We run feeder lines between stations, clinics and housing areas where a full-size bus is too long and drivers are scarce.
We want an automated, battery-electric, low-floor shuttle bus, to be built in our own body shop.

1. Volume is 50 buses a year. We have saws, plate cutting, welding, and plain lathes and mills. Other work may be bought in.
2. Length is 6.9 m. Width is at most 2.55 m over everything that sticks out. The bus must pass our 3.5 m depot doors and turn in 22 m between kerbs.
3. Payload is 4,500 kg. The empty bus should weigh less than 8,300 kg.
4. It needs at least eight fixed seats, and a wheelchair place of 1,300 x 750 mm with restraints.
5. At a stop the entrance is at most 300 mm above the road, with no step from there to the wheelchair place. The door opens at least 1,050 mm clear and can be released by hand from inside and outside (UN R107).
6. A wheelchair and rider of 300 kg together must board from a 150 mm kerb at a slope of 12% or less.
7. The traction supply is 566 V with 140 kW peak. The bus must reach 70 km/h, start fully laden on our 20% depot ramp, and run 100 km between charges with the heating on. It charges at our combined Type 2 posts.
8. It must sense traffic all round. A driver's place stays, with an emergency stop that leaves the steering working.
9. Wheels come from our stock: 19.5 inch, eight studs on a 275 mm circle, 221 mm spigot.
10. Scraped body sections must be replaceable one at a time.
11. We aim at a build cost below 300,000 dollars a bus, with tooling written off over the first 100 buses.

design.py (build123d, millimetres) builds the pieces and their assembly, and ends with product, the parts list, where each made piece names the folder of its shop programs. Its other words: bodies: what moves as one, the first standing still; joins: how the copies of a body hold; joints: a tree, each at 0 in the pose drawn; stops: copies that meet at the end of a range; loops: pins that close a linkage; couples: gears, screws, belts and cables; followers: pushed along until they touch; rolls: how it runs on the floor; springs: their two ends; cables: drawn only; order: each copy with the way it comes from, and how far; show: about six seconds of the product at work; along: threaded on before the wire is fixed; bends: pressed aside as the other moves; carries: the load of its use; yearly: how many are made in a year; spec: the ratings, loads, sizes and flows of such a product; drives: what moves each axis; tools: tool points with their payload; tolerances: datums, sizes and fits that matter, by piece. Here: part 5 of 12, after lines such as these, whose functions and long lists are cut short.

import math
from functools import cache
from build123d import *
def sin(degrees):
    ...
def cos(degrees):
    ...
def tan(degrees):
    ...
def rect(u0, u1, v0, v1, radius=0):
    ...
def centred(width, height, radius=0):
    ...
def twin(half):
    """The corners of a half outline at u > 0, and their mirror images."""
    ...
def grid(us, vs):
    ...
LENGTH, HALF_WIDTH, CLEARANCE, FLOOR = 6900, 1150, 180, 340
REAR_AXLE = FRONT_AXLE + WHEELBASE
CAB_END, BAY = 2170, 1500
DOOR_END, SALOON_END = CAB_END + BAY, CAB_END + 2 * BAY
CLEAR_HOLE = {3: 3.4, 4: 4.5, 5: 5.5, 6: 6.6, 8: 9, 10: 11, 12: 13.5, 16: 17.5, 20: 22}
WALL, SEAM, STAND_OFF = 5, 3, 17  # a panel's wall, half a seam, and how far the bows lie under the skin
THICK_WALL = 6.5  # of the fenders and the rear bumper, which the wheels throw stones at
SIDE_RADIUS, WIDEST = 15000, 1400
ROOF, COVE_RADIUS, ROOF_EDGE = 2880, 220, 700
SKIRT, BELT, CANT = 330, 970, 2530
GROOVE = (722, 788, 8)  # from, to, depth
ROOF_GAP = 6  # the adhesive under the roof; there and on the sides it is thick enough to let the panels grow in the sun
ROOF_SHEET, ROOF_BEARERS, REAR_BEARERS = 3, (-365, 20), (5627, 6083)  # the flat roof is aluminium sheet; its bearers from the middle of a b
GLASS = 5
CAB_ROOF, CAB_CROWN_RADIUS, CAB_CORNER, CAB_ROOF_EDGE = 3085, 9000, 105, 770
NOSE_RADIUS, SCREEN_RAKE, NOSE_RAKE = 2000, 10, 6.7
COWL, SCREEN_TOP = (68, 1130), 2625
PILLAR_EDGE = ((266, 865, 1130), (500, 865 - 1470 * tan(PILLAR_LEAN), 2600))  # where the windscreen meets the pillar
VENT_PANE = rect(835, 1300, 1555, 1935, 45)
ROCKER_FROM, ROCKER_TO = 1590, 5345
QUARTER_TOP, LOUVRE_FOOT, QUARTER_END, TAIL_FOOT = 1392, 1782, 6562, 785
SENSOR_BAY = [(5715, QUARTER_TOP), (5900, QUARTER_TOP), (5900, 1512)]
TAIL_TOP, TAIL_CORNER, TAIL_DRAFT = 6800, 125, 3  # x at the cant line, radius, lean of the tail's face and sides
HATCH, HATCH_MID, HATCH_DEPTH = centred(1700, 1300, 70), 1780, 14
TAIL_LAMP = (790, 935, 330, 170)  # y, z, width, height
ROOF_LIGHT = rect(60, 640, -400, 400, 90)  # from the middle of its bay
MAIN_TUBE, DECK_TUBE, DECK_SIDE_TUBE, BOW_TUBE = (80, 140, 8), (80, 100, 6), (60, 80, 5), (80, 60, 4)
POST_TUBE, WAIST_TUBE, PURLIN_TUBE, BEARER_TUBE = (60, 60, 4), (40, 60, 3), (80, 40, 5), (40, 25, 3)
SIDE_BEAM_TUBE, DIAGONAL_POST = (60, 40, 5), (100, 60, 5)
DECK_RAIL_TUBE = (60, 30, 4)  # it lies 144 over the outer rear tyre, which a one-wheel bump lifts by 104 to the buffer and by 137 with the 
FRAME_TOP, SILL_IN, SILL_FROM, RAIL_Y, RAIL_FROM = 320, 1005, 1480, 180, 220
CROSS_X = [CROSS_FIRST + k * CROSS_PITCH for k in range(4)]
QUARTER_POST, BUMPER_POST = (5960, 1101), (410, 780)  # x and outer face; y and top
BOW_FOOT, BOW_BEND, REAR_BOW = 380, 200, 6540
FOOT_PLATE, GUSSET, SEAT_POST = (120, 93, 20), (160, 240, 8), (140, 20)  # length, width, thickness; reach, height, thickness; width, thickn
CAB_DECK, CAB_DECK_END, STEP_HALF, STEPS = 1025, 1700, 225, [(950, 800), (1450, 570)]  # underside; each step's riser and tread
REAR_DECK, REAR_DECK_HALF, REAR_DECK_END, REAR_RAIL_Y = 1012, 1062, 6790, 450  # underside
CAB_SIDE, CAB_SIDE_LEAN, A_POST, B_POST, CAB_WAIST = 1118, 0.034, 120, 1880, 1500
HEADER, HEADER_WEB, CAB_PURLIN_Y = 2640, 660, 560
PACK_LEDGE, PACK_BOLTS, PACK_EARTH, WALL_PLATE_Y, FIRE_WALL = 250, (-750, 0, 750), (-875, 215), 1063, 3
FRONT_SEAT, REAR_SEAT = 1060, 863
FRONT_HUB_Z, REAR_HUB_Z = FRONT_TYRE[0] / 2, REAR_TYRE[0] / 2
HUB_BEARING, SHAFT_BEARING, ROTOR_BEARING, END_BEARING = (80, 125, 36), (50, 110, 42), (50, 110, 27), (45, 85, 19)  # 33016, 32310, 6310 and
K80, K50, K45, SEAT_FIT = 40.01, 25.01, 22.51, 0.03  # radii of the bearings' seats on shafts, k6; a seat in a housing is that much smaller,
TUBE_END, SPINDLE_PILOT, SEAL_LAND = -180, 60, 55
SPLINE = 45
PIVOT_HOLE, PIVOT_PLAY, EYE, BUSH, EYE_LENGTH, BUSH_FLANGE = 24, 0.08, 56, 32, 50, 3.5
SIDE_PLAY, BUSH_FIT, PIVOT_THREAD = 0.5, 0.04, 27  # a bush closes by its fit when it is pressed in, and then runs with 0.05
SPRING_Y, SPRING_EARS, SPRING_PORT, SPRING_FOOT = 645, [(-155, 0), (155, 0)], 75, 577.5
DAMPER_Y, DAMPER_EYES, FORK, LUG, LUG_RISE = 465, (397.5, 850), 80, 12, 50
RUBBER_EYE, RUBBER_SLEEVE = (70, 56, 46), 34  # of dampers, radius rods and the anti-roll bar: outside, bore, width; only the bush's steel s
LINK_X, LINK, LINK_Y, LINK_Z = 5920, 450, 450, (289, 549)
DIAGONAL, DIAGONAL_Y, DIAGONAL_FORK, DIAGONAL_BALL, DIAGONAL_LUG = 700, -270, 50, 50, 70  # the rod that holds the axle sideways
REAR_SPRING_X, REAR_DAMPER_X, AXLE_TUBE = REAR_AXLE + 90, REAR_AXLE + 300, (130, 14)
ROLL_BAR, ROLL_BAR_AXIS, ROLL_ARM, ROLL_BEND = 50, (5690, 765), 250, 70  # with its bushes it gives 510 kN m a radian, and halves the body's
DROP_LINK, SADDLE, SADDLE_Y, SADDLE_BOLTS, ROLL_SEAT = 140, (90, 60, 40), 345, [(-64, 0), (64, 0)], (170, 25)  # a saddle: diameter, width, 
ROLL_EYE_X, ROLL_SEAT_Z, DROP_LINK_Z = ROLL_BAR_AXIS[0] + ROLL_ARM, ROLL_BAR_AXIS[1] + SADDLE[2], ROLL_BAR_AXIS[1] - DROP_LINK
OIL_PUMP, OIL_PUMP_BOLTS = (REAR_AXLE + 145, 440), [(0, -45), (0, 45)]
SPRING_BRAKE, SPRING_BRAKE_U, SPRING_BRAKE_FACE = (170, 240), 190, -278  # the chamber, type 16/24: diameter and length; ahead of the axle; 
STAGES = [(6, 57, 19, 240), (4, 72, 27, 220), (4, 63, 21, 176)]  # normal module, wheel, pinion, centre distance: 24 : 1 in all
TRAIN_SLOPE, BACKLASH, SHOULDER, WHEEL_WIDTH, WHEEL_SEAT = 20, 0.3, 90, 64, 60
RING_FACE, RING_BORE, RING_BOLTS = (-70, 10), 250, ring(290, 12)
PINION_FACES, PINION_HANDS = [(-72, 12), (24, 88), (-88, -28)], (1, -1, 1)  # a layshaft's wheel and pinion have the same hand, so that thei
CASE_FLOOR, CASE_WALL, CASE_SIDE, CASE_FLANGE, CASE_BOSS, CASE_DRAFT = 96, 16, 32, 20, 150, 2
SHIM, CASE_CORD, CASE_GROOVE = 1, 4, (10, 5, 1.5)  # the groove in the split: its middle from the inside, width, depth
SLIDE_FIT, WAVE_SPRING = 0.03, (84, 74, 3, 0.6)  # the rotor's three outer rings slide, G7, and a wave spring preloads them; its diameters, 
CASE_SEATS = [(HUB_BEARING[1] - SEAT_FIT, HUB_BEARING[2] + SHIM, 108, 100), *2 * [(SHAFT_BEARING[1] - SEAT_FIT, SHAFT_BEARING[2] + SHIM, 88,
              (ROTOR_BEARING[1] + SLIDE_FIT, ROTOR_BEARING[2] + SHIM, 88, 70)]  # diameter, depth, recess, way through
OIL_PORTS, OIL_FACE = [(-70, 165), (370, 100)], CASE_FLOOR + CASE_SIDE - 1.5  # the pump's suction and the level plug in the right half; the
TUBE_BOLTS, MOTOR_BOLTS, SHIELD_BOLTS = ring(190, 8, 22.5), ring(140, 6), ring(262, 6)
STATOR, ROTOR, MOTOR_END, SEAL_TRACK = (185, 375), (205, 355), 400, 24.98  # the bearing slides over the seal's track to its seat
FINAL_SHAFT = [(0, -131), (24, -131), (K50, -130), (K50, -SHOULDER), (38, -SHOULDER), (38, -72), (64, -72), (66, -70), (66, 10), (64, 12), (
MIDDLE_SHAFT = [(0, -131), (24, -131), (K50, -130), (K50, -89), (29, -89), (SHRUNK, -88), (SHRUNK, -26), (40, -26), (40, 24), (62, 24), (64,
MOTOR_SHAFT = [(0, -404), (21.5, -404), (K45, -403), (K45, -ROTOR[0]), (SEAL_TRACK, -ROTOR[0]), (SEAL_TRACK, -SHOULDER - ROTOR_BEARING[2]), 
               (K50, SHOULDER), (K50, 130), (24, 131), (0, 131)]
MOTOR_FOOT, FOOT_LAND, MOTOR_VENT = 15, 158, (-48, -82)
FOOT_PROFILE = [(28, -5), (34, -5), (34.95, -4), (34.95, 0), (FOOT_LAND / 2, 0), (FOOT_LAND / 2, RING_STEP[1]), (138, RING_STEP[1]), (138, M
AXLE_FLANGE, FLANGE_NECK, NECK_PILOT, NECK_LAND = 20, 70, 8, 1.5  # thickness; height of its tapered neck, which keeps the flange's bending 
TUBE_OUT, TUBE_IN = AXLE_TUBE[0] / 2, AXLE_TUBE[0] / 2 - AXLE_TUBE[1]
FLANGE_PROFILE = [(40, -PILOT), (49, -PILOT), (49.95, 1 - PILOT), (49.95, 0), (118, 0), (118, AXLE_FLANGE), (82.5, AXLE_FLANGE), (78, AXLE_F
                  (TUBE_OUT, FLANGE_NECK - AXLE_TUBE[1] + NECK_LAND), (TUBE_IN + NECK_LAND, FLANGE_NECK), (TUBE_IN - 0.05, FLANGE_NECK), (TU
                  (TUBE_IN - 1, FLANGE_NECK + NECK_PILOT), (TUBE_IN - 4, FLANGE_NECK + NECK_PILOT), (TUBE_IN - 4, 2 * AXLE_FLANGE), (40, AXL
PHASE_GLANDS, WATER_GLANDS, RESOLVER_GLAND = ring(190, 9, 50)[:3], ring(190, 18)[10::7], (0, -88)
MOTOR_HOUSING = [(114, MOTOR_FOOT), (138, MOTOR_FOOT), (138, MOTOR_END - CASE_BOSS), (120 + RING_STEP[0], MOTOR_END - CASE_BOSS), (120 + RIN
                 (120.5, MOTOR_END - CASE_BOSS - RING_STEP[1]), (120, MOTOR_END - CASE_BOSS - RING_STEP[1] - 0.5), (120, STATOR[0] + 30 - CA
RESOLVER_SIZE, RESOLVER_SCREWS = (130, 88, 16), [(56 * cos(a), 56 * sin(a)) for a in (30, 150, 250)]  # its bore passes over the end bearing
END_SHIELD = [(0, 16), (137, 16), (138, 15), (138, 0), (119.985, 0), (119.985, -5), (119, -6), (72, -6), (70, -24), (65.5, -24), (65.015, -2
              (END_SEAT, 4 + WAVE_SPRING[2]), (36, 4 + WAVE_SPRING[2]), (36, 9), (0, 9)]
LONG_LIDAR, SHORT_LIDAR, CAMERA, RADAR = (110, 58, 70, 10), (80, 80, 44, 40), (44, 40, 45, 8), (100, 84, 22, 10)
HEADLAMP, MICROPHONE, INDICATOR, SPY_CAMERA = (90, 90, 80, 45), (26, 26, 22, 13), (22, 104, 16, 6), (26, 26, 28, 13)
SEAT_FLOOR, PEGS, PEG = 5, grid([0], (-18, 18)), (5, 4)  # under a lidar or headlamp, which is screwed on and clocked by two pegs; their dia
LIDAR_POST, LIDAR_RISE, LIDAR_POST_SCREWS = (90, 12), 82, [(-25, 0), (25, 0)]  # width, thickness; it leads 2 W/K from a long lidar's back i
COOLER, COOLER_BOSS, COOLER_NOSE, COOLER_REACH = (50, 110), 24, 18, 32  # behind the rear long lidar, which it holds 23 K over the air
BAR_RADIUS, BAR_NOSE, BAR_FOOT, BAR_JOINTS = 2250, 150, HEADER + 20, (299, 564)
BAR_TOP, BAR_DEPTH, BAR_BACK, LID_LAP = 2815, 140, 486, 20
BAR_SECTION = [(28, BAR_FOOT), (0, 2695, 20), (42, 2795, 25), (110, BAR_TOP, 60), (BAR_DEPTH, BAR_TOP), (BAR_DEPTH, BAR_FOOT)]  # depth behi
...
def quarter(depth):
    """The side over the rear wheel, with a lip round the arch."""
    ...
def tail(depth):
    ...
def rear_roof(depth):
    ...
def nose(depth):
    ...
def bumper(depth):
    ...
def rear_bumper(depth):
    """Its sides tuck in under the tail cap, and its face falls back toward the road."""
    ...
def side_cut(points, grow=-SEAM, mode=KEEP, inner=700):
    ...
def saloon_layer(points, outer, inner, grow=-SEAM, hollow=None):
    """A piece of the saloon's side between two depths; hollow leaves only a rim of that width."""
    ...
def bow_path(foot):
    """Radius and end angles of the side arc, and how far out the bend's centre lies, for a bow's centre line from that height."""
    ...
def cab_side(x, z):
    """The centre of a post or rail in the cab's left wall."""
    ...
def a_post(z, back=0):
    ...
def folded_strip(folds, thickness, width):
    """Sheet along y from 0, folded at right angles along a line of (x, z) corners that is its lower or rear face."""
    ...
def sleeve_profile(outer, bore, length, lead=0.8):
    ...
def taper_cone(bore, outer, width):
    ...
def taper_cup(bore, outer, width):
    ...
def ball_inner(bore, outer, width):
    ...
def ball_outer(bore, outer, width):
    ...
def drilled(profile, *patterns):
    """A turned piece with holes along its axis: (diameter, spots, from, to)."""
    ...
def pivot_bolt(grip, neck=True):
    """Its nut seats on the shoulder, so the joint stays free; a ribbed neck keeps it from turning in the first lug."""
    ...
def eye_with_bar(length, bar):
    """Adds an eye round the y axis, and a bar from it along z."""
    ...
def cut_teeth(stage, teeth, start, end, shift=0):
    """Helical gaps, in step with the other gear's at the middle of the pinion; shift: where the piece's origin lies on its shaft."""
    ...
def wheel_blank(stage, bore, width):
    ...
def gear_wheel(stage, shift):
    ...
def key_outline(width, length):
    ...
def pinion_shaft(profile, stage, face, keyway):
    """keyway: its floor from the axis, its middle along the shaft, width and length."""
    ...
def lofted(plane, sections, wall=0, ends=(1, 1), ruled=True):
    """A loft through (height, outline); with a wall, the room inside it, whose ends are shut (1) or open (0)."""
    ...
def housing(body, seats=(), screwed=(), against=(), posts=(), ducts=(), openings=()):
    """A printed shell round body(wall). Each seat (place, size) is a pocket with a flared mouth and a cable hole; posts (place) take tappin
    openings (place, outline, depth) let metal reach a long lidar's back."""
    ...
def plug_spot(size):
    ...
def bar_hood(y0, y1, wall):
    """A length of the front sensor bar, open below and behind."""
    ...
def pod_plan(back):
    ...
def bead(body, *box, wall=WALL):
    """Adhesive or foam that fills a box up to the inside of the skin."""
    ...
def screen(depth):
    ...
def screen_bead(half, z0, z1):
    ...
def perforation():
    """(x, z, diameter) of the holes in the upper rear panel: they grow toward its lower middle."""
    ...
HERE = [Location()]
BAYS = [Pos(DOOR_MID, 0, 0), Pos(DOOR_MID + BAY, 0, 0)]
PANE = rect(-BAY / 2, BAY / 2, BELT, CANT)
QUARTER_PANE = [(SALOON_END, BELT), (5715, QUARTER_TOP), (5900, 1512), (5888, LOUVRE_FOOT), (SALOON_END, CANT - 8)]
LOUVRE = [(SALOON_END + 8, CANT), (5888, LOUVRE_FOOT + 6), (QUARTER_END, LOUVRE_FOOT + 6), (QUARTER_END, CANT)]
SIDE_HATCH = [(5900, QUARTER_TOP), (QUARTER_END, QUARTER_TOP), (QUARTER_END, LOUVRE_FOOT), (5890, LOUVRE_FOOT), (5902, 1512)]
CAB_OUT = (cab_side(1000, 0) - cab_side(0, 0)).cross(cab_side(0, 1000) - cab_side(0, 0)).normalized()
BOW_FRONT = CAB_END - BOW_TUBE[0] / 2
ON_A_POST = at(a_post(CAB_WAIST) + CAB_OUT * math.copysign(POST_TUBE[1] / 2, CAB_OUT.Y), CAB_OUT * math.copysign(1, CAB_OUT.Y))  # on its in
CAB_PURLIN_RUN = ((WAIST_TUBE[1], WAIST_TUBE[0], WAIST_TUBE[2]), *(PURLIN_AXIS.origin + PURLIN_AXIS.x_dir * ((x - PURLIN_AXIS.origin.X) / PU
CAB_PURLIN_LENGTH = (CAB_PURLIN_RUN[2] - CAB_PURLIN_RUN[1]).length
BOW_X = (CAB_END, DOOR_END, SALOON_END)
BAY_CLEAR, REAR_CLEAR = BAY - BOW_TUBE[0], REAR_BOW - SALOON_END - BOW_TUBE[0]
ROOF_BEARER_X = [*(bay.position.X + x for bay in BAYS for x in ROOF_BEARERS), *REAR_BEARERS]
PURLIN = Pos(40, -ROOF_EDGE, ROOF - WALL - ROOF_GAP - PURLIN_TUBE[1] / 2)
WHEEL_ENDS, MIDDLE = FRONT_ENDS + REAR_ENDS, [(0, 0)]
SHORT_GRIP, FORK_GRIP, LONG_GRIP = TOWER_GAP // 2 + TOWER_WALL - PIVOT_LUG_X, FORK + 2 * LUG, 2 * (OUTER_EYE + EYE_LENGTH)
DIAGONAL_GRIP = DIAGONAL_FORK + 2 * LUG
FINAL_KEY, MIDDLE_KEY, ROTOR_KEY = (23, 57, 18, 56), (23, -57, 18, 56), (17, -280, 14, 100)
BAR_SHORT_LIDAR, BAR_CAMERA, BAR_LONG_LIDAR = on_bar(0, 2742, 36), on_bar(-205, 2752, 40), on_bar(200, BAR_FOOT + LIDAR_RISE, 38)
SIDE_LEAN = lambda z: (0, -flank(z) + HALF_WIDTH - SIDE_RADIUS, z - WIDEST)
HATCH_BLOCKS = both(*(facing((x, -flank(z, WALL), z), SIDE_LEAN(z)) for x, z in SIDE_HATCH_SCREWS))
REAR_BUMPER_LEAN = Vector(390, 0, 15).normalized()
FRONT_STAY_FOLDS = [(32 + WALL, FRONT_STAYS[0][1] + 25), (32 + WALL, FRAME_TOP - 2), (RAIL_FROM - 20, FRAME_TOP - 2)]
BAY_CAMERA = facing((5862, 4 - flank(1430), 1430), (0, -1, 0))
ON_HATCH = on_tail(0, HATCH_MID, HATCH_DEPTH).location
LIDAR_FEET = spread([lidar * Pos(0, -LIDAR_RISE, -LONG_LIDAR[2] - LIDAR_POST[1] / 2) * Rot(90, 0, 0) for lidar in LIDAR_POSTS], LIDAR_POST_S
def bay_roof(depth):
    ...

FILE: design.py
def make_oil_union():
    """The pump draws through the lower one, which is the drain too; the upper one sprays the first wheel, whose teeth carry the oil into the motor pinion's mesh."""
    reach = OIL_FACE - CASE_FLOOR + 1
    with BuildPart() as part:
        spun([(0, -reach), (5, -reach), (5, -12), (7, -12), (8, -11), (8, 0), (11, 0), (11, 12), (6, 12), (6, 32), (0, 32)])
        pad(PLAN, hexagon(22), 5, 12)
        holes(PLAN, MIDDLE, 6, -reach, 32)
    return part.part


def make_oil_pump():
    with BuildPart() as part:
        pad(PLAN, centred(60, 116, 12), 0, 8)
        spun([(0, 8), (30, 8), (30, 40), (26, 44), (26, 100, 5), (0, 100)])
        holes(PLAN, OIL_PUMP_BOLTS, CLEAR_HOLE[8], 0, 8)
    return part.part


def make_cage_shim():
    return turned(rect(50, HUB_BEARING[1] / 2 - 0.05, 0, SHIM))


def make_shaft_shim():
    return turned(rect(45, SHAFT_BEARING[1] / 2 - 0.05, 0, SHIM))


def make_differential_cage():
    low, high = RING_FACE
    profile = [(28, -126), (K80, -126), (K80, -SHOULDER), (50, -SHOULDER), (50, low - 19), (130, low - 19), (130, low - 22), (162, low - 22), (162, low), (RING_BORE / 2 - 0.03, low), (RING_BORE / 2 - 0.03, high), (60, high + 12), (55, SHOULDER),
               (K80, SHOULDER), (K80, 126), (28, 126), (28, 70.1), (45.1, 70.1), (45.1, -70.1), (28, -70.1)]
    with BuildPart() as part:
        add(drilled(profile, (16, RING_BOLTS, low - 22, low)))
        rounds(PLAN, MIDDLE, 92, -7.9, 7.9)
    return part.part


def make_side_gear():
    with BuildPart() as part:
        rounds(PLAN, MIDDLE, 90, 8, 70)
        pad(PLAN, hexagon(SPLINE + 0.1), 20, 70, CUT)
    return part.part


def make_ring_gear():
    width = RING_FACE[1] - RING_FACE[0]
    with BuildPart() as part:
        add(drilled(wheel_blank(STAGES[0], RING_BORE, width), (CLEAR_HOLE[16], RING_BOLTS, 0, width)))
        cut_teeth(STAGES[0], STAGES[0][1], 0, width, RING_FACE[0])
    return part.part


def make_ring_gear_bolt():
    return hex_bolt(16, 100)


def make_final_pinion_shaft():
    return pinion_shaft(FINAL_SHAFT, STAGES[0], PINION_FACES[0], FINAL_KEY)


def make_middle_pinion_shaft():
    return pinion_shaft(MIDDLE_SHAFT, STAGES[1], PINION_FACES[1], MIDDLE_KEY)


def make_motor_shaft():
    return pinion_shaft(MOTOR_SHAFT, STAGES[2], PINION_FACES[2], ROTOR_KEY)


def make_wheel_key():
    return plate(key_outline(*FINAL_KEY[2:]), 11)


def make_second_wheel():
    return gear_wheel(STAGES[1], SHOULDER - WHEEL_WIDTH)


def make_first_wheel():
    return gear_wheel(STAGES[2], -SHOULDER)


def make_shaft_bearing_cone():
    return taper_cone(*SHAFT_BEARING)


def make_shaft_bearing_cup():
    return taper_cup(*SHAFT_BEARING)


def make_rotor_bearing_inner():
    return ball_inner(*ROTOR_BEARING)


def make_rotor_bearing_outer():
    return ball_outer(*ROTOR_BEARING)


def make_screw_m12x45():
    return cap_screw(12, 45)


def make_motor_seal():
    return sleeve(70, 50, 10)


def make_case_end_cap():
    return turned([(0, 8), (0, 10), (35, 10), (35, 0), (32, 0), (32, 8)])


def make_motor_housing():
    """It is steel, as the stator is, so the shrink fit carries ten times the motor's torque, hot and cold."""
    length = MOTOR_END - CASE_BOSS
    return drilled(MOTOR_HOUSING, (8, SHIELD_BOLTS, length - 22, length))


def make_motor_foot():
    return drilled(FOOT_PROFILE, (CLEAR_HOLE[12], MOTOR_BOLTS, 0, MOTOR_FOOT + 3))


def make_motor_stator():
    length = STATOR[1] - STATOR[0]
    with BuildPart() as part:
        spun([(86, 5), (91, 0), (107, 0), (112, 5), (112, 30), (119, 30), (120.04, 31), (120.04, length - 20), (112, length - 20), (112, length - 5), (107, length), (91, length), (86, length - 5), (86, length - 20), (80, length - 20), (80, 30), (86, 30)])
    return part.part


def make_rotor_key():
    return plate(key_outline(*ROTOR_KEY[2:]), 9)


def make_motor_rotor():
    with BuildPart() as part:
        add(sleeve(158.4, 45, ROTOR[1] - ROTOR[0]))
        block(0, 26.3, -7, 7, 0, ROTOR[1] - ROTOR[0], CUT)
    return part.part


def make_resolver_rotor():
    radius, length = RESOLVER_SIZE[1] / 2 - 0.5, MOTOR_END - 15 - ROTOR[1]
    return turned([(22.5, 0.8), (23.3, 0), (28, 0), (28, 9), (radius, 9), (radius, 25), (28, 25), (28, length), (22.5, length)])


def make_resolver_stator():
    """It is centred in the end shield's recess and screwed there before the shield goes on."""
    return drilled(sleeve_profile(*RESOLVER_SIZE, 0.5), (CLEAR_HOLE[5], RESOLVER_SCREWS, 0, RESOLVER_SIZE[2]), (10, RESOLVER_SCREWS, 0, 6))


def make_motor_bearing_inner():
    return ball_inner(*END_BEARING)


def make_motor_bearing_outer():
    return ball_outer(*END_BEARING)


def make_motor_end_shield():
    return drilled(END_SHIELD, (CLEAR_HOLE[8], SHIELD_BOLTS, 0, 16), (25, PHASE_GLANDS + WATER_GLANDS, -6, 16), (12, [RESOLVER_GLAND, MOTOR_VENT], -6, 16), (5, RESOLVER_SCREWS, -20, -8))


def gland(size, flats, cable):
    with BuildPart() as part:
        spun([(0, -12), (size / 2, -12), (size / 2, 0), (flats / 2, 0), (flats / 2, flats, 3), (0, flats)])
        pad(PLAN, hexagon(flats + 0.1), 0, 4)
        holes(PLAN, MIDDLE, cable, -12, flats)
    return part.part


def make_motor_gland():
    return gland(25, 30, 16)


def make_resolver_gland():
    return gland(12, 15, 6)


def make_motor_vent():
    """Its membrane lets the sealed motor breathe."""
    with BuildPart() as part:
        spun([(0, -12), (6, -12), (6, 0), (8, 0), (8, 10, 2), (0, 10)])
        pad(PLAN, hexagon(17), 0, 4)
        holes(PLAN, MIDDLE, 6, -12, 6)
    return part.part


def make_motor_foot_ring():
    return o_ring(FOOT_LAND, 3)


def make_end_shield_ring():
    return o_ring(240, 3)


def make_wave_spring():
    outer, bore, height, thickness = WAVE_SPRING
    rise = (height + 0.4 - thickness) / 2
    with BuildPart() as part:
        loft([Rot(0, 0, a) * SIDE.location * Pos(0, height / 2 + rise * cos(3 * a + 90)) * outline(rect(bore / 2, outer / 2, -thickness / 2, thickness / 2)) for a in range(0, 351, 10)])
    return part.part


def make_inverter():
    with BuildPart() as part:
        pad(PLAN, rect(-200, 90, -110, 110, 18), 0, 100)
        with Locations(*((-150, v, 108) for v in range(-90, 91, 20))):
            Box(90, 5, 16)
        holes(PLAN, MOTOR_BOLTS[::2], CLEAR_HOLE[12], 0, 100)
    return part.part


def make_inverter_screw():
    return cap_screw(12, 120)


def make_axle_flange():
    """Its pilot centres the axle tube, and its bevelled neck is butt-welded right through to the tube's end."""
    return drilled(FLANGE_PROFILE, (CLEAR_HOLE[16], TUBE_BOLTS, 0, AXLE_FLANGE))


def make_flange_ring():
    return o_ring(CASE_SEATS[0][3], 3)


def make_axle_tube():
    return turned(rect(TUBE_IN, TUBE_OUT, 0, REAR_SEAT + TUBE_END - CASE_BOSS - FLANGE_NECK))


def make_axle_bracket():
    top, low = SPRING_FOOT - LUG, DAMPER_EYES[0]
    points = [(LINK_X - 40, LINK_Z[0] - 44, 36), (REAR_AXLE + 60, REAR_HUB_Z - 115, 80), (REAR_DAMPER_X + 36, low - 40, 32), (REAR_DAMPER_X + 36, low + 36, 32), (REAR_SPRING_X + 70, top), (REAR_SPRING_X - 125, top),
              (ROLL_EYE_X + 32, DROP_LINK_Z + 38, 32), (LINK_X - 14, DROP_LINK_Z + 38, 32), (LINK_X - 40, LINK_Z[1] + 20, 36)]
    return plate(points, LUG, {PIVOT_HOLE: [*((LINK_X, z) for z in LINK_Z), (REAR_DAMPER_X, low), (ROLL_EYE_X, DROP_LINK_Z)], AXLE_TUBE[0] + 0.2: [(REAR_AXLE, REAR_HUB_Z)],
                               SPRING_BRAKE[0] + 16: [(REAR_AXLE - SPRING_BRAKE_U, REAR_HUB_Z)], 8: [(OIL_PUMP[0] + u, OIL_PUMP[1] + v) for u, v in OIL_PUMP_BOLTS]})


def make_spring_seat():
    return plate(centred(136, 130, 10), LUG, {CLEAR_HOLE[16]: MIDDLE})


def make_radius_rod():
    with BuildPart() as part:
        eye_with_bar(LINK / 2, 42)
        mirror(about=PLAN.offset(LINK / 2))
    return part.part


def make_roll_bar():
    """Its two collars hold it between the saddles."""
    outer, bore, width = RUBBER_EYE
    collar = SADDLE_Y - SADDLE[1] / 2 - 0.5
    with BuildPart() as part:
        with BuildLine() as path:
            FilletPolyline((ROLL_ARM - 30, -LINK_Y), (0, -LINK_Y), (0, LINK_Y), (ROLL_ARM - 30, LINK_Y), radius=ROLL_BEND)
        with BuildSketch(frame((ROLL_ARM - 30, -LINK_Y, 0), (-1, 0, 0))):
            Circle(ROLL_BAR / 2)
        sweep(path=path.wire())
        for s in (-1, 1):
            pad(SIDE, [(ROLL_ARM - 45, -24), (ROLL_ARM, -32), (ROLL_ARM, 32), (ROLL_ARM - 45, 24)], s * LINK_Y - width / 2, s * LINK_Y + width / 2)
            rounds(SIDE, [(ROLL_ARM, 0)], outer, s * LINK_Y - width / 2, s * LINK_Y + width / 2)
            rounds(SIDE, MIDDLE, ROLL_BAR + 18, *sorted((s * collar, s * (collar - 12))))
        holes(SIDE, [(ROLL_ARM, 0)], bore, -2 * LINK_Y, 2 * LINK_Y)
    return part.part


def make_roll_bar_saddle():
    """A steel strap round a slit bush."""
    diameter, width, face = SADDLE
    with BuildPart() as part:
        pad(SIDE, twin([(diameter / 2, -diameter / 2, diameter / 2 - 1), (diameter / 2, face - 10), (ROLL_SEAT[0] / 2, face - 10), (ROLL_SEAT[0] / 2, face)]), -width / 2, width / 2)
        holes(SIDE, MIDDLE, ROLL_BAR + 0.1, -width, width)
        holes(PLAN, SADDLE_BOLTS, CLEAR_HOLE[16], face - 10, face)
    return part.part


def make_roll_bar_seat():
    """It is welded between the inner link hangers."""
    return plate(centred(ROLL_SEAT[0], 2 * (LINK_Y - FORK / 2 - LUG)), ROLL_SEAT[1], {16: [(u, s * SADDLE_Y) for s in (-1, 1) for u, _ in SADDLE_BOLTS]})


def make_drop_link():
    """Its eye sits in the axle's fork, and its clevis holds the anti-roll bar's eye."""
    bridge = DROP_LINK - 45
    with BuildPart() as part:
        eye_with_bar(bridge - 10, 36)
        pad(SIDE, twin([(24, bridge - 22), (30, DROP_LINK + 30, 28)]), -FORK_GRIP / 2, FORK_GRIP / 2)
        block(-40, 40, -FORK / 2, FORK / 2, bridge, DROP_LINK + 40, CUT)
        holes(SIDE, [(0, DROP_LINK)], PIVOT_HOLE, -FORK, FORK)
    return part.part


def make_diagonal_post():
    return box_tube(DIAGONAL_POST, REAR_DECK - DECK_TUBE[1] - FRAME_TOP)


def make_diagonal_lug():
    return plate([(-DIAGONAL_LUG, -42), (30, -28, 26), (30, 28, 26), (-DIAGONAL_LUG, 42)], LUG, {PIVOT_HOLE: MIDDLE})


def make_diagonal_rod():
    with BuildPart() as part:
        rounds(FRONT, MIDDLE, 34, 20, DIAGONAL - 20)
        rounds(PLAN, [(0, 0), (DIAGONAL, 0)], 66, -17.2, 17.2)
        with Locations((0, 0), (DIAGONAL, 0)):
            Sphere(DIAGONAL_BALL / 2 + 0.05, mode=CUT)
    return part.part


def make_diagonal_ball():
    with BuildPart() as part:
        Sphere(DIAGONAL_BALL / 2)
        rounds(PLAN, MIDDLE, 30, SIDE_PLAY - DIAGONAL_FORK / 2, DIAGONAL_FORK / 2 - SIDE_PLAY)
        holes(PLAN, MIDDLE, PIVOT_HOLE, -DIAGONAL_FORK, DIAGONAL_FORK)
    return part.part


def make_diagonal_bolt():
    return pivot_bolt(DIAGONAL_GRIP)


def cab_wall_bead():
    posts = [(pillar_x(1040, A_POST - 22), 1040), (pillar_x(1040, A_POST + 22), 1040), (pillar_x(CAB_WAIST - 12, A_POST + 22), CAB_WAIST - 12), (B_POST - 22, CAB_WAIST - 12), (B_POST - 22, 1130), (B_POST + 22, 1130),
             (B_POST + 22, 2790), (B_POST - 22, 2790), (B_POST - 22, CAB_WAIST + 12), (pillar_x(CAB_WAIST + 12, A_POST + 22), CAB_WAIST + 12), (pillar_x(2700, A_POST + 22), 2700), (pillar_x(2700, A_POST - 22), 2700)]
    with BuildPart() as part:
        add(cab(WALL))
        side_cut(posts, 0)
        outward = CAB_OUT * -math.copysign(1, CAB_OUT.Y)
        beyond(cab_side(1000, CAB_WAIST) + outward * POST_TUBE[1] / 2, -outward)
    return part.part


def quarter_pane_bead():
    return saloon_layer(QUARTER_PANE, GLASS, STAND_OFF, hollow=30)


def rear_bow_bead():
    return saloon_layer(rect(-28, 28, REAR_DECK + 20, CANT - SEAM), WALL, STAND_OFF, 0)


def nose_bead():
    with BuildPart() as part:
        add(bead(nose, 0, 400, -790, -260, COWL[1] - 30, COWL[1] - SEAM))
        nose_cylinder(NOSE_RAKE, 40, CUT)
    return part.part


def fender_bead():
    """It shuts the wheel housing along the whole edge of the deck."""
    with BuildPart() as part:
        pad(PLAN, [(398, -1200), (398, -925), (490, -1045), (700, -1098), (CAB_DECK_END, -1102), (CAB_DECK_END, -1200)], CAB_DECK + 5, CAB_DECK + 17)
        add(fender(THICK_WALL), mode=KEEP)
    return part.part


def cab_bow_bead():
    with BuildPart() as part:
        add(bead(cab, CAB_END - 32, CAB_END - 8, -1200, -1000, BELT + 10, 2640))
        add(saloon(STAND_OFF), mode=CUT)
    return part.part


def deck_bead():
    return bead(quarter, SALOON_END + 130, REAR_BOW - 60, -1200, -REAR_DECK_HALF - DECK_RAIL_TUBE[0], REAR_DECK - 22, REAR_DECK - 8)


def louvre_bead():
    return bead(bay_roof, -600, 600, -1200, -flank(CANT, STAND_OFF), CANT - 40, CANT - 14)


def low_bead(half, low, high):
    """Between the frame and a panel below the belt; it follows the groove."""
    with BuildPart() as part:
        add(bead(bay_side, -half, half, -1200, -1000, low, high))
        add(bay_roof(STAND_OFF), mode=CUT)
    return part.part


def panel_end_bead():
    return low_bead(END_BEAD / 2, BOW_FOOT, BELT - SEAM)


def cant_bead(length):
    """It lies on a cant rail, behind the seam under a cove."""
    return bead(bay_roof, -length / 2, length / 2, -1200, 25 - flank(CANT, STAND_OFF), CANT, CANT + 25)


def bow_bead(width):
    """From the cant rail to the crown."""
    radius, _, last, half = bow_path(BOW_FOOT)
    out, top = BOW_TUBE[1] / 2, ROOF - WALL - ROOF_GAP
    with BuildPart() as part:
        add(bead(bay_roof, -width / 2, width / 2, -1200, 0, CANT - SEAM, ROOF))
        rounds(FRONT, [(-half, top - out - BOW_BEND)], 2 * (BOW_BEND + out), -width, width, CUT)
        block(-width, width, -half, 0, 0, top, CUT)
        with BuildPart(mode=Mode.PRIVATE) as side:
            add(bead(bay_roof, -width, width, -1200, 0, 0, WIDEST + (radius + out) * sin(last), wall=STAND_OFF))
        add(side.part, mode=CUT)
    return part.part


def make_roof_light_bead():
    with BuildPart() as part:
        pad(PLAN, ROOF_LIGHT, 0, ROOF_LIGHT_BEAD, grow=ROOF_LIGHT_LAP - 2)
        pad(PLAN, ROOF_LIGHT, 0, ROOF_LIGHT_BEAD, CUT, 2)
    return part.part


def roof_seam_bead():
    """Under the seam between the cab's roof and its fairing."""
    with BuildPart() as part:
        add(bead(cab, HEADER_WEB, BOW_FRONT - 4, -CAB_ROOF_EDGE - 20, 20 - CAB_ROOF_EDGE, CANT, 3300))
        add(cab(WALL + ROOF_GAP), mode=CUT)
    return part.part

def tail_seam_bead():
    """Behind the seams of the rear roof, its coves and the tail cap."""
    x, deep = REAR_BOW + BOW_TUBE[0] / 2, WALL + ROOF_GAP
    back, half = TAIL_TOP - 26, flank(CANT, 36)
    with BuildPart(mode=Mode.PRIVATE) as band:
        add(bead(tail, x, LENGTH, -1200, 1200, CANT - 20, CANT - SEAM))
        add(bead(rear_roof, x, LENGTH, -1200, 1200, CANT - SEAM, CANT + 14))
        pad(PLAN, rect(QUARTER_END - 200, back, -half, half, TAIL_CORNER), CANT - 20, CANT + 14, CUT)
    with BuildPart() as part:
        for y in (-ROOF_EDGE, ROOF_EDGE):
            add(bead(rear_roof, x, LENGTH, y - 20, y + 20, CANT + 14, ROOF))
        pad(SIDE, [(QUARTER_END, CANT), (TAIL_TOP - deep, CANT), (TAIL_TOP - deep - (ROOF - CANT) * tan(TAIL_DRAFT), ROOF - deep, TAIL_CORNER - deep), (QUARTER_END, ROOF - deep)], -1200, 1200, CUT)
        add(band.part)
    return part.part


def header_seal():
    """It shuts the sensor bar's recess off from the cab, along the header's web and at both ends."""
    with BuildPart() as part:
        add(bead(cab, 470, HEADER_WEB - 4, -CAB_ROOF_EDGE - 20, CAB_ROOF_EDGE + 20, HEADER + 10, 3000))
        block(0, HEADER_WEB - 24, 25 - CAB_ROOF_EDGE, CAB_ROOF_EDGE - 25, 0, 3000, CUT)
        block(0, HEADER_WEB, 25 - CAB_ROOF_EDGE, CAB_ROOF_EDGE - 25, 0, 2820, CUT)
    return part.part


def make_screen_flange():
    """It reaches forward from an A post to the bead at the windscreen's side."""
    return plate([tuple(Plane(ON_A_POST).to_local_coords(a_post(z, back)))[:2] for z, back in FLANGE_CORNERS], 3)


def screen_side_bead():
    (_, low, z0), (_, high, z1) = PILLAR_EDGE
    with BuildPart() as part:
        pad(FRONT, [(-low - 14, z0 + SEAM), (40 - low, z0 + SEAM), (40 - high, z1 - SEAM), (-high - 14, z1 - SEAM)], 0, 700)
        add(screen(GLASS + 2), mode=KEEP)
        add(screen(GLASS + 30), mode=CUT)
        add(cab(WALL), mode=KEEP)
        add(ON_A_POST * make_screen_flange(), mode=CUT)
        block(0, 700, -825, 0, 0, COWL[1] + 24, CUT)
    return part.part


def heel_seal():
    """It shuts the rear wheel housing between heel wall and skin."""
    return bead(quarter, CROSS_X[3] - 22, CROSS_X[3] + 8, -1200, -1085, SKIRT, REAR_DECK - 100)


def skirt_seal(x0, x1, wall):
    """Between sill and skin, where no wall plate stands."""
    return bead(bay_roof, (x0 - x1) / 2, (x1 - x0) / 2, -1200, -1040, FRAME_TOP, FRAME_TOP + 30, wall=wall)


def bulkhead_seal():
    """It keeps the equipment room's air out of the saloon: along the bulkhead's edge, and behind the holes that lie ahead of it."""
    with BuildPart() as part:
        add(bead(saloon, BULKHEAD - 14, BULKHEAD, -1200, -1076, DECK_TOP, CANT - WAIST_TUBE[1]))
        add(saloon_layer([(BULKHEAD, 1912), (BULKHEAD, 2345), (5390, 2345)], WALL, STAND_OFF, 0))
        add(quarter_pane_bead(), mode=CUT)
        pad(SIDE, rect(BULKHEAD - 20, BULKHEAD, QUARTER_TOP - 31, SENSOR_BAY[2][1]), HALF_WIDTH - 46, 1200, CUT)
    return part.part


def cab_beads():
    """All adhesive that is gunned onto the cab's frame."""
    with BuildPart() as part:
        add(Pos(CAB_END - END_BEAD / 2, 0, 0) * panel_end_bead())
        add(fender(THICK_WALL), mode=KEEP)
        add([cab_wall_bead(), cab_bow_bead(), fender_bead(), nose_bead(), screen_side_bead()])
        mirror(about=Plane.XZ)
        add([screen_bead(825, COWL[1] + SEAM, COWL[1] + 24), screen_bead(CAB_ROOF_EDGE - 10, SCREEN_TOP - 28, HEADER)])
    return part.part


def make_pane_bead():
    """Round a saloon pane, and along the top and both ends of the panel below it."""
    with BuildPart() as part:
        add(saloon_layer(PANE, GLASS, STAND_OFF, hollow=30))
        add(bead(bay_roof, END_BEAD - BAY / 2, BAY / 2 - END_BEAD, -1200, -flank(BELT, STAND_OFF) + 0.8, BELT - 20, BELT + SEAM))
        add(copies(panel_end_bead(), spread(HERE, twin([((BAY - END_BEAD) / 2, 0)]))))
    return part.part


def quarter_beads():
    """All adhesive that is gunned onto the frame behind the saloon."""
    with BuildPart() as part:
        add([quarter_pane_bead(), deck_bead(), Pos(REAR_BOW - 6, 0, 0) * rear_bow_bead(), Pos((SALOON_END + REAR_BOW) / 2 + 25, 0, 0) * louvre_bead(), Pos(SALOON_END + END_BEAD / 2, 0, 0) * panel_end_bead()])
        mirror(about=Plane.XZ)
        add([bead(tail, REAR_DECK_END - 15, LENGTH, -75, 75, DECK_TOP, DECK_TOP + 18), tail_seam_bead()])
    return part.part


def roof_beads():
    """All adhesive that is gunned onto cant rails, bows, purlins and bearers."""
    with BuildPart() as part:
        add([*copies(cant_bead(BAY_CLEAR), BAYS), Pos((SALOON_END + REAR_BOW) / 2, 0, 0) * cant_bead(REAR_CLEAR), roof_seam_bead()])
        add([*copies(bow_bead(BOW_TUBE[0]), [Pos(x, 0, 0) for x in (DOOR_END, SALOON_END, REAR_BOW)]), Pos(CAB_END + BOW_TUBE[0] / 4, 0, 0) * bow_bead(BOW_TUBE[0] / 2)])
        for x, length in zip(BOW_X, (BAY_CLEAR, BAY_CLEAR, REAR_CLEAR)):
            pad(Plane(Pos(x, 0, PURLIN_TUBE[1] / 2) * PURLIN), rect(0, length, -30, 30), 0, ROOF_GAP)
        pad(Plane(strut_place(*CAB_PURLIN_RUN)).offset(WAIST_TUBE[0] / 2), rect(10, CAB_PURLIN_LENGTH - 10, -20, 20), 0, ROOF_GAP)
        mirror(about=Plane.XZ)
        for x in ROOF_BEARER_X:
            block(x - 14, x + 14, PURLIN_TUBE[0] / 2 - ROOF_EDGE, ROOF_EDGE - PURLIN_TUBE[0] / 2, ROOF - WALL - ROOF_GAP, ROOF - ROOF_SHEET)
        block(BULKHEAD, BULKHEAD + 12, SEAM - ROOF_EDGE, ROOF_EDGE - SEAM, ROOF - WALL, ROOF - ROOF_SHEET)
        for x0, x1 in zip(BOW_X, (*BOW_X[1:], REAR_BOW)):
            rim = rect(x0 + SEAM, x1 - SEAM, SEAM - ROOF_EDGE, ROOF_EDGE - SEAM)
            extrude(PLAN.offset(ROOF - WALL) * (outline(rim) - outline(rim, -27)), amount=WALL - ROOF_SHEET, dir=(0, 0, 1))
    return part.part


def make_body_bead():
    """Each run is gunned just before its panel goes on."""
    with BuildPart() as part:
        add([cab_beads(), quarter_beads(), roof_beads()])
    return part.part


def make_sealing_foam():
    """It shuts the gaps between frame and skin that the adhesive leaves."""
    with BuildPart() as part:
        add([heel_seal(), bulkhead_seal(), *(Pos(sum(ends) / 2, 0, 0) * skirt_seal(*ends, wall) for ends, wall in zip(SKIRT_SEALS, (THICK_WALL, WALL)))])
        mirror(about=Plane.XZ)
        add(header_seal())
    return part.part


def wall_spacers(bays):
    """Blocks behind the fender, the side panels of the given bays, the panels at the quarter post, the tail cap and the rear bumper's end."""
    tail_start = REAR_BOW + BOW_TUBE[0] / 2
    with BuildPart() as part:
        add(bead(fender, SILL_FROM, SILL_FROM + 60, -1200, -1050, FRAME_TOP, CAB_DECK, wall=THICK_WALL))
        add(copies(bead(bay_roof, -50, 50, -1200, -WALL_PLATE_Y - 3, SKIRT + 30, GROOVE[0] - 40), spread(bays, grid((-380, 380), [0]))))
        add(Pos(QUARTER_POST[0], 0, 0) * bead(bay_roof, -22, 22, -1200, -QUARTER_POST[1], 1150, 2300))
        add(bead(tail, tail_start, tail_start + 30, -1200, -1075, DECK_TOP + GUSSET[1] + 10, 2400))
        add(bead(rear_bumper, REAR_BOW + 2, REAR_BOW + 62, -1200, -1000, 450, 760, wall=THICK_WALL))
    return part.part


def make_left_spacer_set():
    return wall_spacers(BAYS)


def make_right_spacer_set():
    return mirrored(wall_spacers(BAYS[1:]))


def make_front_absorber():
    """Behind the bumper's lip, its face and the nose panel."""
    posts = RAIL_FROM - 40 - WAIST_TUBE[0] / 2
    with BuildPart() as part:
        add([bead(bumper, 0, RAIL_FROM - 80, -500, 500, 262, 300), bead(bumper, 0, posts, -440, 440, 480, 520), bead(nose, 0, posts, -440, 440, 720, 770)])
    return part.part


def make_spoiler_spacer():
    return bead(spoiler, CAB_END + 40, CAB_END + 140, -600, 600, ROOF, 3200)


def make_rear_absorber():
    return bead(rear_bumper, REAR_DECK_END + 85, LENGTH, -540, 540, 642, 718, wall=THICK_WALL)


def make_front_bumper_stay():
    width, thickness = FRONT_STAY
    with BuildPart() as part:
        add(folded_strip(FRONT_STAY_FOLDS, thickness, width))
        holes(FRONT, [(width / 2, FRONT_STAYS[0][1])], 11, 0, 60)
    return part.part


def make_bumper_stud():
    """It is bonded behind the number plate's field."""
    return turned([(0, 0), (25, 0), (25, 2), (4, 2), (4, 20), (0, 20)])


def make_rear_bumper_stay():
    """It stands on the rear beam; its x runs from the bumper's inside, at the bolt's height."""
    lean, foot = REAR_BUMPER_LEAN.Z / REAR_BUMPER_LEAN.X, 730 - REAR_STAYS[0][1] + THICK_WALL * REAR_BUMPER_LEAN.Z
    with BuildPart() as part:
        pad(PLAN, [(-75, foot), (-foot * lean, foot), (-18 * lean, 18), (-40, 18)], 0, REAR_STAY)
        holes(frame((0, 0, REAR_STAY / 2), (1, lean, 0)), MIDDLE, 8, -21, 0)
    return part.part


def cab_layer(points, grow, outer, hollow=None):
    with BuildPart() as part:
        add(cab(outer))
        add(cab(GLASS), mode=CUT)
        side_cut(points, grow)
        if hollow:
            side_cut(points, grow - hollow, CUT)
    return part.part


@cache
def make_left_vent_frame():
    return cab_layer(VENT_PANE, 7, -2, 12)


def make_right_vent_frame():
    return mirrored(make_left_vent_frame())


@cache
def make_left_vent_pane():
    return cab_layer(VENT_PANE, -5, 0)


def make_right_vent_pane():
    return mirrored(make_left_vent_pane())


@cache
def make_left_louvre_panel():
    with BuildPart() as part:
        add(saloon_layer(LOUVRE, WALL - LOUVRE_SHEET, WALL))
        punches = [frame((x, -flank(z), z), SIDE_LEAN(z)) * Solid.make_cylinder(d / 2, 20, PLAN.offset(-12)) for x, z, d in perforation()]
        add(punches, mode=CUT)
    return part.part


def make_right_louvre_panel():
    return mirrored(make_left_louvre_panel())


@cache
def make_left_side_hatch():
    """It comes off for the batteries and the units behind them; the cured bead and the spacer are its gaskets."""
    with BuildPart() as part:
        add(saloon_layer(SIDE_HATCH, 0, WALL))
        for x0, x1 in SIDE_HATCH_SLITS:
            pad(SIDE, rect(x0, x1, LOUVRE_FOOT - SEAM - SLIT, LOUVRE_FOOT + SLIT, 4), 0, 1300, CUT)
        for place in HATCH_BLOCKS[:len(SIDE_HATCH_SCREWS)]:
            holes(Plane(place), MIDDLE, 7.5, -2, 10)
    return part.part


def make_hatch_block():
    """It is welded to the quarter post or the rear bow."""
    width, height, depth = HATCH_BLOCK
    with BuildPart() as part:
        block(-width / 2, width / 2, -height / 2, height / 2, -depth, 0)
        holes(PLAN, MIDDLE, 6, -14, 0)
    return part.part


def make_right_side_hatch():
    return mirrored(make_left_side_hatch())


@cache
def make_left_camera_bay():
    """A dark wedge between the quarter pane and the side hatch."""
    body = lambda wall: lofted(SIDE, [(HALF_WIDTH - 60, SENSOR_BAY), (HALF_WIDTH - 2, SENSOR_BAY)], wall, (0, 1))
    with BuildPart() as part:
        add(housing(body, [(BAY_CAMERA, SPY_CAMERA)]))
        side_cut(SENSOR_BAY, SEAM, inner=HALF_WIDTH - 45)
        pad(SIDE, [(5760, 1362), (5890, 1362), (5890, 1394), (5760, 1394)], HALF_WIDTH - WALL - 6, HALF_WIDTH - WALL - 0.05)
    return part.part


def make_right_camera_bay():
    return mirrored(make_left_camera_bay())


def make_tail_hatch():
    """Air comes in through its lower slots, 0.34 m2, and the heat pump's leaves through the upper ones, 0.17 m2. Four rails stiffen it, and it is screwed to two steel posts."""
    intake = [(y, z) for y, z in grid(range(-660, 661, 220), range(-560, -110, 18)) if abs(z - HATCH_RAILS[1]) > 18 and (abs(y - INLET[1]) > 170 or abs(z + HATCH_MID - INLET[2]) > 85)]
    slots = [rect(y - 98, y + 98, z - 6, z + 6) for y, z in intake + grid((-220, 0, 220), range(102, 520, 18))]
    socket = [(INLET[1] + u, INLET[2] - HATCH_MID + v, r) for u, v, r in centred(INLET_NOSE[0] + 8, INLET_NOSE[1] + 10, 22)]
    with BuildPart() as part:
        add(plate([(u - math.copysign(8, u), v - math.copysign(8, v), r) for u, v, r in HATCH], HATCH_SHEET, {7.5: HATCH_SCREWS}, [socket]))
        extrude([outline(slot) for slot in slots], amount=HATCH_SHEET, dir=(0, 0, 1), mode=CUT)
    return part.part


def make_hatch_rail():
    return box_tube(HATCH_RAIL, 2 * HATCH_POST[0] - 40)


def make_hatch_post():
    """It stands on the deck and reaches under the shelf; the hatch lies on its rear edge, inside the tail cap's opening."""
    _, thickness, depth = HATCH_POST
    edge = lambda height, behind=0: tuple((ON_HATCH * Pos(0, height, -behind)).position)[::2]
    points = [(REAR_DECK_END - 62, DECK_TOP), (REAR_DECK_END - 2, DECK_TOP), edge(-620, 14), edge(-585, 14), edge(-585), edge(585), edge(585, depth - 20), edge(40, depth), (SHELF_END, SHELF_TOP + 15), (SHELF_END, SHELF),
              (SHELF_END - depth, SHELF), (SHELF_END - depth, SHELF - 15), edge(-120, depth), edge(-600, depth)]
    with BuildPart() as part:
        add(plate(points, thickness))
        for height in {z for _, z in HATCH_SCREWS}:
            holes(frame((*edge(height), thickness / 2), (cos(TAIL_DRAFT), sin(TAIL_DRAFT), 0)), MIDDLE, 6, -16, 0)
    return part.part


def make_hatch_screw():
    with BuildPart() as part:
        spun([(0, -16), (3, -16), (3, 0), (5.25, 0), (5.25, 0.5), (4.75, 1.3), (2.2, 3.3), (0, 3.3)])
        pad(PLAN, hexagon(4), 1, 3.3, CUT)
    return part.part


def make_tail_lamp():
    return lofted(PLAN, [(0, centred(TAIL_LAMP[2] - 16, TAIL_LAMP[3] - 16, 26)), (20, centred(TAIL_LAMP[2] - 24, TAIL_LAMP[3] - 24, 24))])


def make_roof_panel():
    return plate(centred(BAY - 2 * SEAM, 2 * (ROOF_EDGE - SEAM)), ROOF_SHEET, windows=[ROOF_LIGHT])


def make_rear_roof_panel():
    return plate(rect(SALOON_END + SEAM, REAR_BOW - SEAM, SEAM - ROOF_EDGE, ROOF_EDGE - SEAM), ROOF_SHEET)


def make_roof_light():
    with BuildPart() as part:
        pad(PLAN, ROOF_LIGHT, 0, GLASS, grow=ROOF_LIGHT_LAP)
    return part.part


def make_rocker():
    with BuildPart() as part:
        pad(FRONT, ROCKER, 0, ROCKER_TO - ROCKER_FROM - 60)
        for low, high in ((204, 254), (258, 305)):
            pad(FRONT, rect(SILL_IN + 83, 1097, low, high, 1), 0, ROCKER_TO, CUT)
    return part.part


def make_sensor_carrier():
    screws = [(x, s * y) for spots in HOOD_SCREWS.values() for x, y in spots if y < 0 for s in (-1, 1)]
    with BuildPart() as part:
        rounds(PLAN, [(BAR_NOSE + BAR_RADIUS, 0)], 2 * (BAR_RADIUS - BAR_SECTION[0][0]), 0, 10)
        block(0, BAR_BACK, -BAR_JOINTS[1] - 1, BAR_JOINTS[1] + 1, 0, 10, KEEP)
        for s in (-1, 1):
            pad(PLAN, [(x, s * y, *r) for x, y, *r in pod_plan(POD_RINGS[0][1])], 0, 10)
        holes(PLAN, BAR_BOLTS, 10, 0, 10)
        holes(PLAN, screws + [tuple(foot.position)[:2] for foot in LIDAR_FEET], 5.5, 0, 10)
    return part.part


def hood_posts(which):
    return [Pos(x, y, BAR_FOOT) for x, y in HOOD_SCREWS[which]]


def lidar_post_outline():
    return twin([(LIDAR_POST[0] / 2, -LIDAR_RISE), (LIDAR_POST[0] / 2, LONG_LIDAR[1] / 2 - 2, 8)])


def make_lidar_post():
    """It holds a long lidar's aim and takes its heat; both of its joints have thermal paste."""
    plug_x = plug_spot(LONG_LIDAR)[0]
    with BuildPart() as part:
        add(plate(lidar_post_outline(), LIDAR_POST[1], {CLEAR_HOLE[5]: MIDDLE, PEG[0] + 0.1: PEGS, 14: twin([(plug_x, 0)])}))
        holes(frame((0, -LIDAR_RISE, LIDAR_POST[1] / 2), (0, 1, 0)), LIDAR_POST_SCREWS, 5, 0, 13)
    return part.part


def make_lidar_cooler():
    """Its boss reaches through the roof's end and clamps the housing's floor, its nose touches the rear long lidar; its fins and fan stand in the equipment room."""
    size, length = COOLER
    with BuildPart() as part:
        rounds(PLAN, MIDDLE, COOLER_NOSE, -SEAT_FLOOR, 0)
        rounds(PLAN, MIDDLE, COOLER_BOSS, -COOLER_REACH, -SEAT_FLOOR)
        pad(PLAN, centred(size, size, 4), -COOLER_REACH - length, -COOLER_REACH)
        for u in (-18, -11, 11, 18):
            block(u - 2, u + 2, -size, size, 20 - COOLER_REACH - length, -COOLER_REACH - 10, CUT)
        holes(PLAN, MIDDLE, CLEAR_HOLE[5], -LIDAR_POST[1], 0)
        holes(PLAN, MIDDLE, 10, -COOLER_REACH - length, -LIDAR_POST[1])
    return part.part


def make_screw_m5x20():
    return cap_screw(5, 20)


def make_middle_hood():
    body = lambda wall: bar_hood(-BAR_JOINTS[0], BAR_JOINTS[0], wall)
    return housing(body, [(BAR_CAMERA, CAMERA)], [(BAR_SHORT_LIDAR, SHORT_LIDAR), (BAR_LONG_LIDAR, LONG_LIDAR)], posts=hood_posts("middle"), openings=[(BAR_LONG_LIDAR, lidar_post_outline(), LIDAR_POST[1] + 1)])


@cache
def make_left_hood_cheek():
    return housing(lambda wall: bar_hood(-BAR_JOINTS[1], -BAR_JOINTS[0] - 1, wall), posts=hood_posts("cheek"))


def make_right_hood_cheek():
    return mirrored(make_left_hood_cheek())
